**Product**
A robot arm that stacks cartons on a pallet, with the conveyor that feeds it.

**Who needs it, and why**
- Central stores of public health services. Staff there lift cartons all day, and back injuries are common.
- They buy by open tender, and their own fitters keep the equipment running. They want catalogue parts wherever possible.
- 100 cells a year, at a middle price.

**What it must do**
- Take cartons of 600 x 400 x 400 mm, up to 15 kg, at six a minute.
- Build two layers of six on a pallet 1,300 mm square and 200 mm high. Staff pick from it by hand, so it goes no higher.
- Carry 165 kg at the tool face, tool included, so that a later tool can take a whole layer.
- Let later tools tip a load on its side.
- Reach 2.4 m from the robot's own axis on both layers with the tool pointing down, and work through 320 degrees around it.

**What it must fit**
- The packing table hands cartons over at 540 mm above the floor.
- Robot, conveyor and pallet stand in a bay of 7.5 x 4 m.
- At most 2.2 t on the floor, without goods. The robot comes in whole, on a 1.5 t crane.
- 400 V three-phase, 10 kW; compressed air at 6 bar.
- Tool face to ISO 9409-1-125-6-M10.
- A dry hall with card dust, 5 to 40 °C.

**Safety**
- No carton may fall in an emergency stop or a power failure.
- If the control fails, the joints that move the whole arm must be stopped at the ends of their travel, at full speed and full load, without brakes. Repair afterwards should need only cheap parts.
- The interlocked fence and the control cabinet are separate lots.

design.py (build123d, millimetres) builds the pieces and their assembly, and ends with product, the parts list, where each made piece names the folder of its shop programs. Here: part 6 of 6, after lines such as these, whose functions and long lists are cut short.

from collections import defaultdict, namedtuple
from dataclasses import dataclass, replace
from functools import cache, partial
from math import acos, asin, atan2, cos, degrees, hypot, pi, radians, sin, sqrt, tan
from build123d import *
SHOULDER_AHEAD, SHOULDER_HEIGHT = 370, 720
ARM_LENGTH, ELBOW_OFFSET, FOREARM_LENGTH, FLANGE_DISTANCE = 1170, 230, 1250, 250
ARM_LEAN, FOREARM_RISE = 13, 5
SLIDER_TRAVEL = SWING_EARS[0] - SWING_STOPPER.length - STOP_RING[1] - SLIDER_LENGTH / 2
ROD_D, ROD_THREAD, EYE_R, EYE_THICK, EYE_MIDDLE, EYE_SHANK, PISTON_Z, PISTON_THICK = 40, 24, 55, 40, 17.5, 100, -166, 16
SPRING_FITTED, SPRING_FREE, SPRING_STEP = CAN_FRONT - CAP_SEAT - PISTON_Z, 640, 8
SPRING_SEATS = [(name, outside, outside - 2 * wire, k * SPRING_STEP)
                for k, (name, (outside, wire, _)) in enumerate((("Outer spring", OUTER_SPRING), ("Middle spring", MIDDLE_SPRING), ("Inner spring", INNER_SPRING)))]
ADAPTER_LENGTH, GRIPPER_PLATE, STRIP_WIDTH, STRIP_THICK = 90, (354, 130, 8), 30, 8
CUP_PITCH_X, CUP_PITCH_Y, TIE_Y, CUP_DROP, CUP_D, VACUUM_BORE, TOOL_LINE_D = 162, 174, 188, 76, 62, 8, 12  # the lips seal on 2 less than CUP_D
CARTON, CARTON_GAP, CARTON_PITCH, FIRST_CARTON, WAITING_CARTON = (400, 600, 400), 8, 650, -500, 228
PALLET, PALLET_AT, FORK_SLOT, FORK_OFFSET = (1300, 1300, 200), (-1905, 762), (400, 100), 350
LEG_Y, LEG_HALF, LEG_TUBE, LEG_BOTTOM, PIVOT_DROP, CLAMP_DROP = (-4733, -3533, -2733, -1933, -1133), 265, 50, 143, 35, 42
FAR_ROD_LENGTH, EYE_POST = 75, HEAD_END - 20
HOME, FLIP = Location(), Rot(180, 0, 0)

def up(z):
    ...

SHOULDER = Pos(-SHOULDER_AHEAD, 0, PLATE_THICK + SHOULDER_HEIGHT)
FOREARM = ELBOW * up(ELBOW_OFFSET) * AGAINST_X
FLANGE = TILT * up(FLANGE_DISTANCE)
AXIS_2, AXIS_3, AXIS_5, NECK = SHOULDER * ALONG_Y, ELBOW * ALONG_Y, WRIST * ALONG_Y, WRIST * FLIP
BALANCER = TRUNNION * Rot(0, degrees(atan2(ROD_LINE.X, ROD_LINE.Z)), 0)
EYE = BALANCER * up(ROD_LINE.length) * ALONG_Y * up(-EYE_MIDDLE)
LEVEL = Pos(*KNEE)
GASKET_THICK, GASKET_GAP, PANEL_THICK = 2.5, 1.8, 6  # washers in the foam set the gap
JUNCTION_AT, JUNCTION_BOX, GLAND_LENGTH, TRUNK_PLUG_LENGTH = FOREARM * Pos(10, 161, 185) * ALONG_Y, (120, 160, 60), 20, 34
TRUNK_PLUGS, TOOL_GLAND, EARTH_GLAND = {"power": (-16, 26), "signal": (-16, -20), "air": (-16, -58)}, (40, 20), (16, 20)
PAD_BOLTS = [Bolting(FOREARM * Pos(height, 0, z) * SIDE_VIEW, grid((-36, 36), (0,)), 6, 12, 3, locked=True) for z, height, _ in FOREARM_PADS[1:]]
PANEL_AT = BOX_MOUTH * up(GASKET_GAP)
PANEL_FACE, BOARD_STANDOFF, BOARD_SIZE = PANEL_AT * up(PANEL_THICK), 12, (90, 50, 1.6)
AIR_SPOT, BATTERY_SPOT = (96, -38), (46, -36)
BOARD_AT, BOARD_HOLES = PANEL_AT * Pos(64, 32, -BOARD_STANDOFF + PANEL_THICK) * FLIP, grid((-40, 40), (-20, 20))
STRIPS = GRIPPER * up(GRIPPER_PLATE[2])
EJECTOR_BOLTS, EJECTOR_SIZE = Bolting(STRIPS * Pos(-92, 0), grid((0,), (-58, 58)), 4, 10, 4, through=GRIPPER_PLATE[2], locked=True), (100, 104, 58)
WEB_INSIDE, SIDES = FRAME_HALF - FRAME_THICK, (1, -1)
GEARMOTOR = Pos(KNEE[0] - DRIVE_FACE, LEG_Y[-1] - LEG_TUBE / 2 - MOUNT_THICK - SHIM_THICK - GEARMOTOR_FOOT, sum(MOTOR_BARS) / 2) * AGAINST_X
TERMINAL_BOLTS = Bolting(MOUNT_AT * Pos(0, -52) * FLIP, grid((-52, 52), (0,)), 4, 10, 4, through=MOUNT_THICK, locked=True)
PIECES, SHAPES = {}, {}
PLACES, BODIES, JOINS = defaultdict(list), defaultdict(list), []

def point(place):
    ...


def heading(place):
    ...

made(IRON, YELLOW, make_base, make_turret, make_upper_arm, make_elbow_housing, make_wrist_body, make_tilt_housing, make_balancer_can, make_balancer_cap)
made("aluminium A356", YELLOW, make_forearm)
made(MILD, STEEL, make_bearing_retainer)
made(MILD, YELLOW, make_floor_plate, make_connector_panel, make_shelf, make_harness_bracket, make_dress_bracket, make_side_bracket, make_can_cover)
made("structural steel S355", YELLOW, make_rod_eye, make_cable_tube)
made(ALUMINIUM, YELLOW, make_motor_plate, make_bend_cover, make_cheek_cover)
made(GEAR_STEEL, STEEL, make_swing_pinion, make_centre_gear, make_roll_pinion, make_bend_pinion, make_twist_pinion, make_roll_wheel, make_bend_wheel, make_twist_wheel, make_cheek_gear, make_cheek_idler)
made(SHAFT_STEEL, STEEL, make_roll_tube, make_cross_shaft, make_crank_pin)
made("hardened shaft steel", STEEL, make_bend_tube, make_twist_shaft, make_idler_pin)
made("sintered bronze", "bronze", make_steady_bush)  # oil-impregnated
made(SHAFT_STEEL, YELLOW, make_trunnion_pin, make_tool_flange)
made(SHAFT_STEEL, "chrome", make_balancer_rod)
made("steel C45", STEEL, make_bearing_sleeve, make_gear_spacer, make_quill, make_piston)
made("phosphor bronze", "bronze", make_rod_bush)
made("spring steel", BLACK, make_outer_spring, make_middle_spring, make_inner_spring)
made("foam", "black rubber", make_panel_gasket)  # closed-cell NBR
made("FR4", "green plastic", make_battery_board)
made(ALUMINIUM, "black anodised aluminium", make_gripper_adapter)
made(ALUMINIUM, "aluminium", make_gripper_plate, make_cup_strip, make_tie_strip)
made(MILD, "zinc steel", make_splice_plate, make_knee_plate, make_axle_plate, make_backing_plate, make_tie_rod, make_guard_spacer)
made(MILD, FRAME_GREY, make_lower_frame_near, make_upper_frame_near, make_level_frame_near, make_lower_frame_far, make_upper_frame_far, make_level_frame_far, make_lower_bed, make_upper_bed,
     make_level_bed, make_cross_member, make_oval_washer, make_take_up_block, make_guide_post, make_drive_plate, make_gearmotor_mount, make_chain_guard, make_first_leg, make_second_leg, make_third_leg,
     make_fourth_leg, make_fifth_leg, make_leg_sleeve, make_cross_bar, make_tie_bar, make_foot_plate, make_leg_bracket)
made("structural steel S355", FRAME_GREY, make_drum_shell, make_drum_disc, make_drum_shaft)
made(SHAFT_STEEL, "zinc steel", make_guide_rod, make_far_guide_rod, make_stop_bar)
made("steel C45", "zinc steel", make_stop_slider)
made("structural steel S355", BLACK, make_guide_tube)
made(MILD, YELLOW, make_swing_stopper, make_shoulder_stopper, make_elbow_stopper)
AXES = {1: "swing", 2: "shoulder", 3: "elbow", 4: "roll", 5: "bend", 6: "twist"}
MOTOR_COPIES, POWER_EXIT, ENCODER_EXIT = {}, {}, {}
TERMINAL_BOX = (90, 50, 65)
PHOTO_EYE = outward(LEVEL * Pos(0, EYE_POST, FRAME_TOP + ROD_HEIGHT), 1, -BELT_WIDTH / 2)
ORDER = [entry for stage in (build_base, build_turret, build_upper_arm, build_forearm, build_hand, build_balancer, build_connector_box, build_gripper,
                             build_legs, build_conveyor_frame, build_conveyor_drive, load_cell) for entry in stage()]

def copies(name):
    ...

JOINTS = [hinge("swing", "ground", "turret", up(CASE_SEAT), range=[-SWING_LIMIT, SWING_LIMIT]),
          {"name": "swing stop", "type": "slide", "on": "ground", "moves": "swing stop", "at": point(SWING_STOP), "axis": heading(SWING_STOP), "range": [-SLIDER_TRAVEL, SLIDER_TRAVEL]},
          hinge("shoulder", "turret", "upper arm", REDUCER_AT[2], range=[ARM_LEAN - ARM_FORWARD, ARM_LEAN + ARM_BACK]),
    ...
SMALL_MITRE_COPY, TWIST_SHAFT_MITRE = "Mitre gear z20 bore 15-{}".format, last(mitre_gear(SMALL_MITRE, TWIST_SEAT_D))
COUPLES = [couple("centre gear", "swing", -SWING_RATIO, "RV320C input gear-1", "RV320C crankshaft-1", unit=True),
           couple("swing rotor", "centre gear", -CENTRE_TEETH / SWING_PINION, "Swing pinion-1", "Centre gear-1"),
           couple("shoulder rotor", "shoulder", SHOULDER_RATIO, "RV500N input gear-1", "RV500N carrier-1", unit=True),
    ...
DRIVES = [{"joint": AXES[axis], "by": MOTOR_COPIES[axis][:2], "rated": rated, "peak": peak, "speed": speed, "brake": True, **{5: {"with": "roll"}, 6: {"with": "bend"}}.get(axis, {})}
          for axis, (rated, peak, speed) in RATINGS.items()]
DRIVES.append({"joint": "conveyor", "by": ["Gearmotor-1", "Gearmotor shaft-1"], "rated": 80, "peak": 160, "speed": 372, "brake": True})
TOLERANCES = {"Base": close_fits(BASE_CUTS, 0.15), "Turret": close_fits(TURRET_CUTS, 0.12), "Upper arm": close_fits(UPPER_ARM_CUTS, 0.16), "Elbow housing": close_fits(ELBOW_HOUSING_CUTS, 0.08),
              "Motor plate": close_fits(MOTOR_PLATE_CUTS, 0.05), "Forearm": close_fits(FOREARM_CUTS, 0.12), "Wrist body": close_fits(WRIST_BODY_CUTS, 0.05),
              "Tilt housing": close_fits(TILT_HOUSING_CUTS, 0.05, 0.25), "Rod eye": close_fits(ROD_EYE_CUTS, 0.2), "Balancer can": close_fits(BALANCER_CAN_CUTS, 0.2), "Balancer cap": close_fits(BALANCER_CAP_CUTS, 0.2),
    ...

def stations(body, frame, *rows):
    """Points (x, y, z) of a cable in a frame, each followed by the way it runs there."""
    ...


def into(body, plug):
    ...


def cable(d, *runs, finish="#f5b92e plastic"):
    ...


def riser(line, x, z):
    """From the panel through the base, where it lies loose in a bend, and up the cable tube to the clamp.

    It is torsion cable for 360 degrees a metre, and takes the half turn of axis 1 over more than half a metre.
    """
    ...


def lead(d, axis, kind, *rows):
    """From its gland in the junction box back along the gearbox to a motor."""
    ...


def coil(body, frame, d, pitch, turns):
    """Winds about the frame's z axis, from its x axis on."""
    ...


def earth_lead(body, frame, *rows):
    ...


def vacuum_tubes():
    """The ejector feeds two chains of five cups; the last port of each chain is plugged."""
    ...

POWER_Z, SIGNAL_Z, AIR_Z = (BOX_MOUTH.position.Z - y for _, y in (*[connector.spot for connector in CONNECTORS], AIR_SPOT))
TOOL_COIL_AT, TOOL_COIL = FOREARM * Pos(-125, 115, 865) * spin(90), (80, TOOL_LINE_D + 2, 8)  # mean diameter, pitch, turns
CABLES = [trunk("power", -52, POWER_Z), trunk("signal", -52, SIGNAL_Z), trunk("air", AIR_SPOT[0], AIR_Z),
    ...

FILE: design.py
          cable(7, riser("encoder 2", -26, SIGNAL_Z), stations("turret", HOME, (-60, -30, 815, -1, -0.7, 0.5), (-225, -140, 836, -0.8, -1, -0.1), (-295, -225, 822, -0.6, -1, 0.1)), into("turret", ENCODER_EXIT[2])),
          lead(14, 3, "power", (-24, 190, -120, -0.3, 0, -1), (-140, 130, -195, -1, -0.7, 0)),
          lead(7, 3, "encoder", (-50, 150, -150, -0.6, -0.5, -1), (-152, 10, -170, -0.2, -1, 0), (-160, -130, -110, -0.2, -1, 1)),
          lead(10, 4, "power", (110, 170, -58, 1, -0.8, -0.3), (150, 70, -66, 0.1, -1, 0), (158, -25, -70, 0.1, -1, -0.3)),
          lead(7, 4, "encoder", (60, 165, -180, 0.4, -0.3, -1), (130, 70, -250, 0.1, -1, 0)),
          lead(10, 5, "power", (118, 180, -48, 1, -0.6, -0.3), (164, 104, -84, 0.2, -1, -0.4)), lead(7, 5, "encoder", (74, 145, -190, 1, -0.1, -0.8)),
          lead(10, 6, "power", (-30, 130, -105, -0.7, -0.7, -0.8), (-136, 0, -137, -0.2, -1, 0)), lead(7, 6, "encoder", (-20, 150, -160, -0.6, -0.6, -1), (-138, 0, -203, 0, -1, 0)),
          # The tool line holds air and 24 V in one polyurethane sheath. Its coil pays out what roll, bend and twist ask together, and draws it in again
          cable(TOOL_LINE_D, stations("forearm", JUNCTION_AT, (TOOL_GLAND[0], -JUNCTION_BOX[1] / 2 - GLAND_LENGTH, TOOL_GLAND[1], 0, -1, 0)),
                stations("forearm", FOREARM, (70, 135, 335, 0.6, -1, 0), (105, 50, 295, 0, -1, 0)),
                *[stations("forearm", bolts.at, (0, -14, 10, 0, 1, 0), (0, 14, 10, 0, 1, 0)) for bolts in PAD_BOLTS], stations("forearm", FOREARM, (55, 85, 850, -0.8, 0.6, 0.4)), coil("forearm", TOOL_COIL_AT, *TOOL_COIL),
                stations("tool", STRIPS, (-260, 110, -50, 0, -0.5, 1), (-200, 0, 30, 1, 0, 0), (-92 - EJECTOR_SIZE[0] / 2, 0, 30, 1, 0, 0))),
          *vacuum_tubes(),
          *[cable(1.6, stations("ground", PANEL_AT, (BATTERY_SPOT[0] + k, BATTERY_SPOT[1], PANEL_THICK, 0, 0, -1), (38 + k, -4, -42, -0.3, 1, 0)),
                  stations("ground", BOARD_AT, (-38, k, BOARD_SIZE[2], 0, 0, -1)), finish=colour) for k, colour in ((1, "red plastic"), (-1, "black plastic"))],
          cable(4, stations("ground", BOARD_AT, (0, -19, BOARD_SIZE[2], 0, 0, 1)), stations("ground", PANEL_AT, (24, 0, -62, -1, -1, 0), (-18, -40, PANEL_THICK - 14, 0, 0, 1))),
          earth_lead("ground", PANEL_AT, (89, -8, -1.6, 0, 0, -1), (40, -16, -76, -1, 0, 0), (-16, 17, PANEL_THICK - 14, 0, 0, 1)),
          earth_lead("ground", PANEL_FACE, (-122, -61, 2.2, 0, -1, 0), (-120, -88, 8, 0.2, -1, 0), (-108, -100, -8, 0.7, 0, -1), (-85, -90.2, -20, 1, 0.3, -0.2)),
          earth_lead("forearm", JUNCTION_AT, (JUNCTION_BOX[0] / 2 + 12, *EARTH_GLAND, 1, 0, 0), (88, 34, 12, 0, 1, -0.5), (85, 56, 2.2, 0, 1, 0)),
          earth_lead("ground", TERMINAL_BOLTS.at, (0, -TERMINAL_BOX[1] / 2, 14, 0, -1, 0), (0, -50, 2.2, 0, -1, 0)),
          cable(10, stations("ground", GEARMOTOR, (0, -92, -275, 0, 0, -1), (0, -80, -385, 0, 1, -1), (0, 60, -400, 0, 1, 0.6), (0, 122, -300, 0, 0, 1), (0, 122, -162, 0, 0, 1)), finish="black rubber"),
          cable(4, stations("ground", PHOTO_EYE, (28, 0, -16, 0, 0, -1)),
                stations("ground", LEVEL, (-308, EYE_POST + 18, 5, 0, -0.4, -1), (-306, 390, -118, 0, -1, -0.3), (-250, -80, -150, 0.5, -1, -0.5), (-221, -160, -380, 0, -0.1, -1)),
                stations("ground", TERMINAL_BOLTS.at, (TERMINAL_BOX[0] / 2, 0, 54, -1, 0, 0)), finish="black rubber")]


def reach(x, y, carton_top, turn=0, roll=0):
    """Joint values that hold the carton level with its lid there."""
    ahead = hypot(x, y) - SHOULDER_AHEAD
    above = carton_top + CUP_DROP + STRIP_THICK + GRIPPER_PLATE[2] + ADAPTER_LENGTH + FLANGE_DISTANCE - SHOULDER.position.Z
    span, fore = hypot(ahead, above), hypot(FOREARM_LENGTH, ELBOW_OFFSET)
    lean = degrees(atan2(ahead, above) - acos((ARM_LENGTH ** 2 + span ** 2 - fore ** 2) / (2 * ARM_LENGTH * span)))
    rise = degrees(atan2(above - ARM_LENGTH * cos(radians(lean)), ahead - ARM_LENGTH * sin(radians(lean))) - atan2(ELBOW_OFFSET, FOREARM_LENGTH))
    swing = -degrees(atan2(y, -x))
    values = (swing, ARM_LEAN - lean, rise - FOREARM_RISE + lean - ARM_LEAN, roll, FOREARM_RISE - rise, swing + turn)
    return {name: round(value, 2) for name, value in zip(AXES.values(), values)}


DROP_AT, SECOND_LAYER = (PALLET_AT[0], PALLET_AT[1] + (CARTON[1] + CARTON_GAP) / 2), PALLET[2] + 2 * CARTON[2] + 1
SHOW = [{"move": {**reach(-1750, 250, 2100, 30, 15), "conveyor": 360}, "seconds": 1.3}, {"move": {**reach(*DROP_AT, SECOND_LAYER + 450, 180), "conveyor": 900}, "seconds": 1.8},
        {"move": {**reach(*DROP_AT, SECOND_LAYER + 150, 180), "conveyor": 1100}, "seconds": 0.8}, {"move": {**reach(*DROP_AT, SECOND_LAYER, 180), "conveyor": 1440}, "seconds": 1.2},
        {"move": {"conveyor": 1700}, "seconds": 0.9}]


if __name__ == "__main__":
    assembly = Compound(children=[
        *copies("Floor plate"),  # Floor plate
        *copies("Round pin 16"),  # Round pin 16
        *copies("Diamond pin 16"),  # Diamond pin 16
        *copies("Base"),  # Base
        *copies("Cap screw M20x65"),  # Cap screw M20x65
        *copies("Earth lug"),  # Earth lug
        *copies("Toothed washer M6"),  # Toothed washer M6
        *copies("Cap screw M6x10"),  # Cap screw M6x10
        *copies("Drain plug"),  # Drain plug
        *copies("RV320C case"),  # RV320C case
        *copies("RV320C carrier"),  # RV320C carrier
        *copies("RV320C main bearing"),  # RV320C main bearing
        *copies("RV320C cycloid disc"),  # RV320C cycloid disc
        *copies("RV320C crankshaft"),  # RV320C crankshaft
        *copies("RV320C oil seal"),  # RV320C oil seal
        *copies("O-ring 377x2"),  # O-ring 377x2
        *copies("O-ring 108x2"),  # O-ring 108x2
        *copies("O-ring 220x2"),  # O-ring 220x2
        *copies("O-ring 276x2"),  # O-ring 276x2
        *copies("Cable tube"),  # Cable tube
        *copies("Cap screw M6x20"),  # Cap screw M6x20
        *copies("O-ring 14x2"),  # O-ring 14x2
        *copies("Cap screw M16x100 with thread lock"),  # Cap screw M16x100 with thread lock
        *copies("RV320C input gear"),  # RV320C input gear
        *copies("Centre gear"),  # Centre gear
        *copies("Cap screw M6x25"),  # Cap screw M6x25
        *copies("Bearing 6822 inner ring"),  # Bearing 6822 inner ring
        *copies("Bearing 6822 outer ring"),  # Bearing 6822 outer ring
        *copies("Swing stopper"),  # Swing stopper
        *copies("Stop ring"),  # Stop ring
        *copies("Stop slider"),  # Stop slider
        *copies("Stop bar"),  # Stop bar
        *copies("Circlip 45"),  # Circlip 45
        *copies("Turret"),  # Turret
        *copies("Cap screw M12x120"),  # Cap screw M12x120
        *copies("Lip seal 100x120x12"),  # Lip seal 100x120x12
        *copies("Grease plug"),  # Grease plug
        *copies("RV500N case"),  # RV500N case
        *copies("RV500N carrier"),  # RV500N carrier
        *copies("RV500N main bearing"),  # RV500N main bearing
        *copies("RV500N cycloid disc"),  # RV500N cycloid disc
        *copies("RV500N crankshaft"),  # RV500N crankshaft
        *copies("RV500N oil seal"),  # RV500N oil seal
        *copies("O-ring 281x2"),  # O-ring 281x2
        *copies("Cap screw M12x50"),  # Cap screw M12x50
        *copies("Column grommet"),  # Column grommet
        *copies("Shoulder stopper"),  # Shoulder stopper
        *copies("Cap screw M6x16 with thread lock"),  # Cap screw M6x16 with thread lock
        *copies("Harness bracket"),  # Harness bracket
        *copies("Cap screw M6x10 with thread lock"),  # Cap screw M6x10 with thread lock
        *copies("Harness clamp"),  # Harness clamp
        *copies("Main motor stator"),  # Main motor stator
        *copies("Main motor rotor"),  # Main motor rotor
        *copies("Main motor brake"),  # Main motor brake
        *copies("Main motor encoder"),  # Main motor encoder
        *copies("Main motor bearing"),  # Main motor bearing
        *copies("O-ring 120x2"),  # O-ring 120x2
        *copies("Swing pinion"),  # Swing pinion
        *copies("End washer M10"),  # End washer M10
        *copies("Cap screw M10x25 with thread lock"),  # Cap screw M10x25 with thread lock
        *copies("Cap screw M12x35 with thread lock"),  # Cap screw M12x35 with thread lock
        *copies("Swept power plug"),  # Swept power plug
        *copies("Encoder plug"),  # Encoder plug
        *copies("Shelf"),  # Shelf
        *copies("Cap screw M8x20 with thread lock"),  # Cap screw M8x20 with thread lock
        *copies("Upper arm"),  # Upper arm
        *copies("Cap screw M16x65 with thread lock"),  # Cap screw M16x65 with thread lock
        *copies("RV500N input gear"),  # RV500N input gear
        *copies("Power plug 34"),  # Power plug 34
        *copies("Dress bracket"),  # Dress bracket
        *copies("Harness grommet"),  # Harness grommet
        *copies("Elbow housing"),  # Elbow housing
        *copies("Elbow stopper"),  # Elbow stopper
        *copies("RV380N case"),  # RV380N case

        *copies("RV380N carrier"),  # RV380N carrier
        *copies("RV380N main bearing"),  # RV380N main bearing
        *copies("RV380N cycloid disc"),  # RV380N cycloid disc
        *copies("RV380N crankshaft"),  # RV380N crankshaft
        *copies("RV380N oil seal"),  # RV380N oil seal
        *copies("O-ring 252x2"),  # O-ring 252x2
        *copies("Cap screw M10x45"),  # Cap screw M10x45
        *copies("RV380N input gear"),  # RV380N input gear
        *copies("Roll tube"),  # Roll tube
        *copies("Lip seal 30x37x4"),  # Lip seal 30x37x4
        *copies("Needle bearing HK3012"),  # Needle bearing HK3012
        *copies("Forearm"),  # Forearm
        *copies("O-ring 74x2"),  # O-ring 74x2
        *copies("Bearing 6009 inner ring"),  # Bearing 6009 inner ring
        *copies("Bearing 6009 outer ring"),  # Bearing 6009 outer ring
        *copies("Circlip 75"),  # Circlip 75
        *copies("Lip seal 45x75x8"),  # Lip seal 45x75x8
        *copies("Key 8x5x25"),  # Key 8x5x25
        *copies("RV100N hollow input gear"),  # RV100N hollow input gear
        *copies("Diamond pin 8"),  # Diamond pin 8
        *copies("Wrist body"),  # Wrist body
        *copies("Bend tube"),  # Bend tube
        *copies("Circlip 30"),  # Circlip 30
        *copies("Bearing 6006 inner ring"),  # Bearing 6006 inner ring
        *copies("Bearing 6006 outer ring"),  # Bearing 6006 outer ring
        *copies("Quill"),  # Quill
        *copies("Shim ring 45x55"),  # Shim ring 45x55
        *copies("Circlip 55"),  # Circlip 55
        *copies("Shim ring 30x37"),  # Shim ring 30x37
        *copies("Key 8x5x22"),  # Key 8x5x22
        *copies("Mitre gear z40 bore 30"),  # Mitre gear z40 bore 30
        *copies("Steady bush"),  # Steady bush
        *copies("O-ring 18x1"),  # O-ring 18x1
        *copies("Twist shaft"),  # Twist shaft
        *copies("Circlip 15"),  # Circlip 15
        *copies("Lip seal 15x21x3"),  # Lip seal 15x21x3
        *copies("Needle bearing HK1512"),  # Needle bearing HK1512
        *copies("Thrust washer"),  # Thrust washer
        *copies("Shim ring 15x26"),  # Shim ring 15x26
        *copies("Key 5x5x10"),  # Key 5x5x10
        *copies("Mitre gear z20 bore 14"),  # Mitre gear z20 bore 14
        *copies("RV100N case"),  # RV100N case
        *copies("RV100N carrier"),  # RV100N carrier
        *copies("RV100N main bearing"),  # RV100N main bearing
        *copies("RV100N cycloid disc"),  # RV100N cycloid disc
        *copies("RV100N crankshaft"),  # RV100N crankshaft
        *copies("RV100N oil seal"),  # RV100N oil seal
        *copies("O-ring 171x2"),  # O-ring 171x2
        *copies("O-ring 127x2"),  # O-ring 127x2
        *copies("Cap screw M10x65 with thread lock"),  # Cap screw M10x65 with thread lock
        *copies("Cap screw M8x35"),  # Cap screw M8x35
        *copies("Key 8x5x32"),  # Key 8x5x32
        *copies("Roll wheel"),  # Roll wheel
        *copies("Bend wheel"),  # Bend wheel
        *copies("Key 5x5x20"),  # Key 5x5x20
        *copies("Twist wheel"),  # Twist wheel
        *copies("Round pin 8"),  # Round pin 8
        *copies("Motor plate"),  # Motor plate
        *copies("Cap screw M8x25"),  # Cap screw M8x25
        *copies("Twist motor stator"),  # Twist motor stator
        *copies("Twist motor rotor"),  # Twist motor rotor
        *copies("Twist motor brake"),  # Twist motor brake
        *copies("Twist motor encoder"),  # Twist motor encoder
        *copies("Twist motor bearing"),  # Twist motor bearing
        *copies("O-ring 116x2"),  # O-ring 116x2
        *copies("Twist pinion"),  # Twist pinion
        *copies("End washer M8"),  # End washer M8
        *copies("Cap screw M8x25 with thread lock"),  # Cap screw M8x25 with thread lock
        *copies("Power plug 30"),  # Power plug 30
        *copies("Wrist motor stator"),  # Wrist motor stator
        *copies("Wrist motor rotor"),  # Wrist motor rotor
        *copies("Wrist motor brake"),  # Wrist motor brake
        *copies("Wrist motor encoder"),  # Wrist motor encoder
        *copies("Wrist motor bearing"),  # Wrist motor bearing
        *copies("Bend pinion"),  # Bend pinion
        *copies("Cap screw M8x50 with thread lock"),  # Cap screw M8x50 with thread lock
        *copies("Roll pinion"),  # Roll pinion
        *copies("Cap screw M8x80 with thread lock"),  # Cap screw M8x80 with thread lock
        *copies("Side bracket"),  # Side bracket
        *copies("Cap screw M8x16 with thread lock"),  # Cap screw M8x16 with thread lock
        *copies("Junction box"),  # Junction box
        *copies("Hose saddle"),  # Hose saddle
        *copies("Cap screw M6x12 with thread lock"),  # Cap screw M6x12 with thread lock
        *copies("RV42N input gear"),  # RV42N input gear
        *copies("Bearing 6005 inner ring"),  # Bearing 6005 inner ring
        *copies("Bearing 6005 outer ring"),  # Bearing 6005 outer ring
        *copies("Shim ring 15x30"),  # Shim ring 15x30
        *copies("Mitre gear z20 bore 15"),  # Mitre gear z20 bore 15
        *copies("Tilt housing"),  # Tilt housing
        *copies("Idler pin"),  # Idler pin
        *copies("Lip seal 55x63x5"),  # Lip seal 55x63x5
        *copies("O-ring 71x2"),  # O-ring 71x2
        *copies("Bearing retainer"),  # Bearing retainer
        *copies("Button screw M4x8 with thread lock"),  # Button screw M4x8 with thread lock
        *copies("RV42N case"),  # RV42N case
        *copies("RV42N carrier"),  # RV42N carrier
        *copies("RV42N main bearing"),  # RV42N main bearing
        *copies("RV42N cycloid disc"),  # RV42N cycloid disc
        *copies("RV42N crankshaft"),  # RV42N crankshaft
        *copies("RV42N oil seal"),  # RV42N oil seal
        *copies("Tool flange"),  # Tool flange
        *copies("RV100N input shaft"),  # RV100N input shaft
        *copies("Shim ring 25x31"),  # Shim ring 25x31
        *copies("Key 8x7x20"),  # Key 8x7x20
        *copies("Mitre gear z40 bore 25"),  # Mitre gear z40 bore 25
        *copies("Bend cover"),  # Bend cover
        *copies("Cap screw M8x50"),  # Cap screw M8x50
        *copies("Cross shaft"),  # Cross shaft
        *copies("Bearing 6004 inner ring"),  # Bearing 6004 inner ring
        *copies("Bearing 6004 outer ring"),  # Bearing 6004 outer ring
        *copies("Bearing sleeve"),  # Bearing sleeve
        *copies("Circlip 42"),  # Circlip 42
        *copies("Bearing 6811 inner ring"),  # Bearing 6811 inner ring
        *copies("Bearing 6811 outer ring"),  # Bearing 6811 outer ring
        *copies("O-ring 52x2"),  # O-ring 52x2
        *copies("Gear spacer"),  # Gear spacer
        *copies("Key 6x6x16"),  # Key 6x6x16
        *copies("Cheek gear"),  # Cheek gear
        *copies("Cone set screw M6x8 with thread lock"),  # Cone set screw M6x8 with thread lock
        *copies("Cheek idler"),  # Cheek idler
        *copies("Cheek cover"),  # Cheek cover
        *copies("Cheek O-ring"),  # Cheek O-ring
        *copies("Button screw M8x25 with thread lock"),  # Button screw M8x25 with thread lock
        *copies("Balancer rod"),  # Balancer rod
        *copies("Piston"),  # Piston
        *copies("Lock nut M24"),  # Lock nut M24
        *copies("Balancer can"),  # Balancer can
        *copies("Bearing BS2-2205 inner ring"),  # Bearing BS2-2205 inner ring
        *copies("Bearing BS2-2205 outer ring"),  # Bearing BS2-2205 outer ring
        *copies("Outer spring"),  # Outer spring
        *copies("Middle spring"),  # Middle spring
        *copies("Inner spring"),  # Inner spring
        *copies("Balancer cap"),  # Balancer cap
        *copies("Guide tube"),  # Guide tube
        *copies("Circlip 60"),  # Circlip 60
        *copies("Rod bush"),  # Rod bush
        *copies("Guide bush"),  # Guide bush
        *copies("Grease nipple"),  # Grease nipple
        *copies("Lip seal 40x50x7"),  # Lip seal 40x50x7
        *copies("Cap screw M8x30"),  # Cap screw M8x30
        *copies("Can cover"),  # Can cover
        *copies("Rod eye"),  # Rod eye
        *copies("Crank pin"),  # Crank pin
        *copies("Bearing BS2-2208 inner ring"),  # Bearing BS2-2208 inner ring
        *copies("Bearing BS2-2208 outer ring"),  # Bearing BS2-2208 outer ring
        *copies("Circlip 80"),  # Circlip 80
        *copies("End washer M12"),  # End washer M12
        *copies("Cap screw M12x120 with thread lock"),  # Cap screw M12x120 with thread lock
        *copies("Trunnion pin"),  # Trunnion pin
        *copies("Shim ring 25x32"),  # Shim ring 25x32
        *copies("Connector panel"),  # Connector panel
        *copies("Standoff M3x12"),  # Standoff M3x12
        *copies("Battery board"),  # Battery board
        *copies("Cap screw M3x8 with thread lock"),  # Cap screw M3x8 with thread lock
        *copies("Power connector"),  # Power connector
        *copies("Cap screw M5x10 with thread lock"),  # Cap screw M5x10 with thread lock
        *copies("Signal connector"),  # Signal connector
        *copies("Cap screw M4x10 with thread lock"),  # Cap screw M4x10 with thread lock
        *copies("Battery box"),  # Battery box
        *copies("Bulkhead union"),  # Bulkhead union
        *copies("Thin nut M16"),  # Thin nut M16
        *copies("Cap screw M6x8"),  # Cap screw M6x8
        *copies("Panel gasket"),  # Panel gasket
        *copies("Spacer washer M6"),  # Spacer washer M6
        *copies("Cap screw M6x16"),  # Cap screw M6x16
        *copies("Dowel 10x20"),  # Dowel 10x20
        *copies("Gripper adapter"),  # Gripper adapter
        *copies("Cap screw M10x35"),  # Cap screw M10x35
        *copies("Gripper plate"),  # Gripper plate
        *copies("Cup strip"),  # Cup strip
        *copies("Button screw M6x16 with thread lock"),  # Button screw M6x16 with thread lock
        *copies("Tie strip"),  # Tie strip
        *copies("Cup stem"),  # Cup stem
        *copies("Suction cup"),  # Suction cup
        *copies("Thin nut M14x1"),  # Thin nut M14x1
        *copies("Blanking plug"),  # Blanking plug
        *copies("Vacuum ejector"),  # Vacuum ejector
        *copies("First leg"),  # First leg
        *copies("Cross bar"),  # Cross bar
        *copies("Foot plate"),  # Foot plate
        *copies("Leg sleeve"),  # Leg sleeve
        *copies("Levelling foot"),  # Levelling foot
        *copies("Nut M16"),  # Nut M16
        *copies("Second leg"),  # Second leg
        *copies("Third leg"),  # Third leg
        *copies("Fourth leg"),  # Fourth leg
        *copies("Fifth leg"),  # Fifth leg
        *copies("Gearmotor mount"),  # Gearmotor mount
        *copies("Tie bar"),  # Tie bar
        *copies("Upper bed"),  # Upper bed
        *copies("Cross member"),  # Cross member
        *copies("Upper frame near"),  # Upper frame near
        *copies("Guide post"),  # Guide post
        *copies("Leg bracket"),  # Leg bracket
        *copies("Splice plate"),  # Splice plate
        *copies("Oval washer"),  # Oval washer
        *copies("Button screw M6x12 with thread lock"),  # Button screw M6x12 with thread lock
        *copies("Backing plate"),  # Backing plate
        *copies("Drive plate"),  # Drive plate
        *copies("Roller 50 axle"),  # Roller 50 axle
        *copies("Roller 50 shell"),  # Roller 50 shell
        *copies("Button screw M8x20 with thread lock"),  # Button screw M8x20 with thread lock
        *copies("Button screw M8x30 with thread lock"),  # Button screw M8x30 with thread lock
        *copies("Drum shaft"),  # Drum shaft
        *copies("Drum disc"),  # Drum disc
        *copies("Drum shell"),  # Drum shell
        *copies("Drum lagging"),  # Drum lagging
        *copies("Upper frame far"),  # Upper frame far
        *copies("Button screw M10x65 with thread lock"),  # Button screw M10x65 with thread lock
        *copies("Nut M10"),  # Nut M10
        *copies("Lower bed"),  # Lower bed
        *copies("Lower frame near"),  # Lower frame near
        *copies("Axle plate"),  # Axle plate
        *copies("Button screw M6x10 with thread lock"),  # Button screw M6x10 with thread lock
        *copies("Take up block"),  # Take up block
        *copies("Hexagon bolt M8x100"),  # Hexagon bolt M8x100
        *copies("Lower frame far"),  # Lower frame far
        *copies("Level bed"),  # Level bed
        *copies("Level frame near"),  # Level frame near
        *copies("Knee plate"),  # Knee plate
        *copies("Button screw M8x10 with thread lock"),  # Button screw M8x10 with thread lock
        *copies("Level frame far"),  # Level frame far
        *copies("Guide rod"),  # Guide rod
        *copies("Far guide rod"),  # Far guide rod
        *copies("Tie rod"),  # Tie rod
        *copies("Roller 60 axle"),  # Roller 60 axle
        *copies("Roller 60 shell"),  # Roller 60 shell
        *copies("Flange bearing housing"),  # Flange bearing housing
        *copies("Flange bearing insert"),  # Flange bearing insert
        *copies("Cap screw M10x30 with thread lock"),  # Cap screw M10x30 with thread lock
        *copies("Set screw M6x6 with thread lock"),  # Set screw M6x6 with thread lock
        *copies("Shim"),  # Shim
        *copies("Gearmotor"),  # Gearmotor
        *copies("Gearmotor shaft"),  # Gearmotor shaft
        *copies("Key 8x7x25"),  # Key 8x7x25
        *copies("Sprocket"),  # Sprocket
        *copies("Set screw M6x12 with thread lock"),  # Set screw M6x12 with thread lock
        *copies("Chain"),  # Chain
        *copies("Belt"),  # Belt
        *copies("Guard spacer"),  # Guard spacer
        *copies("Chain guard"),  # Chain guard
        *copies("Cap screw M6x100"),  # Cap screw M6x100
        *copies("Terminal box"),  # Terminal box
        *copies("Photo eye"),  # Photo eye
        *copies("Pallet"),  # Pallet
        *copies("Carton"),  # Carton
    ])

    product = {
        "name": "Palletizing robot arm with conveyor",
        "yearly": 100,
        "pieces": PIECES,
        "bodies": dict(BODIES),
        "joins": JOINS,
        "joints": JOINTS,
        "loops": [{"between": ["balancer rod", "upper arm"], "at": point(EYE * up(EYE_MIDDLE)), "axis": heading(AXIS_2)}],
        "couples": COUPLES,
        "followers": [{"joint": "swing stop", "between": ["Stop slider-1", "Turret-1"], "pushed": True}],
        "stops": [{"joint": "swing stop", "at": side * SLIDER_TRAVEL, "between": ["Stop slider-1", f"Stop ring-{k}"]} for k, side in enumerate(SIDES, 1)],
        "drives": DRIVES,
        # The payload is the robot's, at its flange. While the cups carry a carton of 15 kg, the swing is held to 45 degrees a second and the path to 2.5 m/s2.
        "tools": [{"on": "Tool flange-1", "at": point(FLANGE), "payload_kg": 165}],
        "springs": [{"copy": f"{name}-1", "from": ["balancer rod", point(BALANCER * up(PISTON_Z + z))], "to": ["balancer can", point(BALANCER * up(PISTON_Z + z + SPRING_FITTED))]}
                    for name, _, _, z in SPRING_SEATS],
        "cables": CABLES,
        "order": ORDER,
        "show": SHOW,
        "carries": [{"on": ["Tool flange-1"], "newtons": 1620}],
        "tolerances": TOLERANCES,
        # The cell runs inside the site's interlocked fence, which keeps hands from the arm and the belt's nips
        "stands": False,
        # Robot 1200 kg, floor plate 450, conveyor 255 and gripper 10, all estimates; cartons and pallet are not counted
        "spec": {"grams": 1915000, "volts": 400, "watts": 10000, "mates": [["Tool flange-1", "PCD 125"]]},
        # Twelve M20 anchors, which are not drawn, hold the plate; the conveyor's feet only stand on the floor
        "mounted": ["Floor plate-1", *[f"Levelling foot-{k + 1}" for k in range(2 * len(LEG_Y))]],
    }
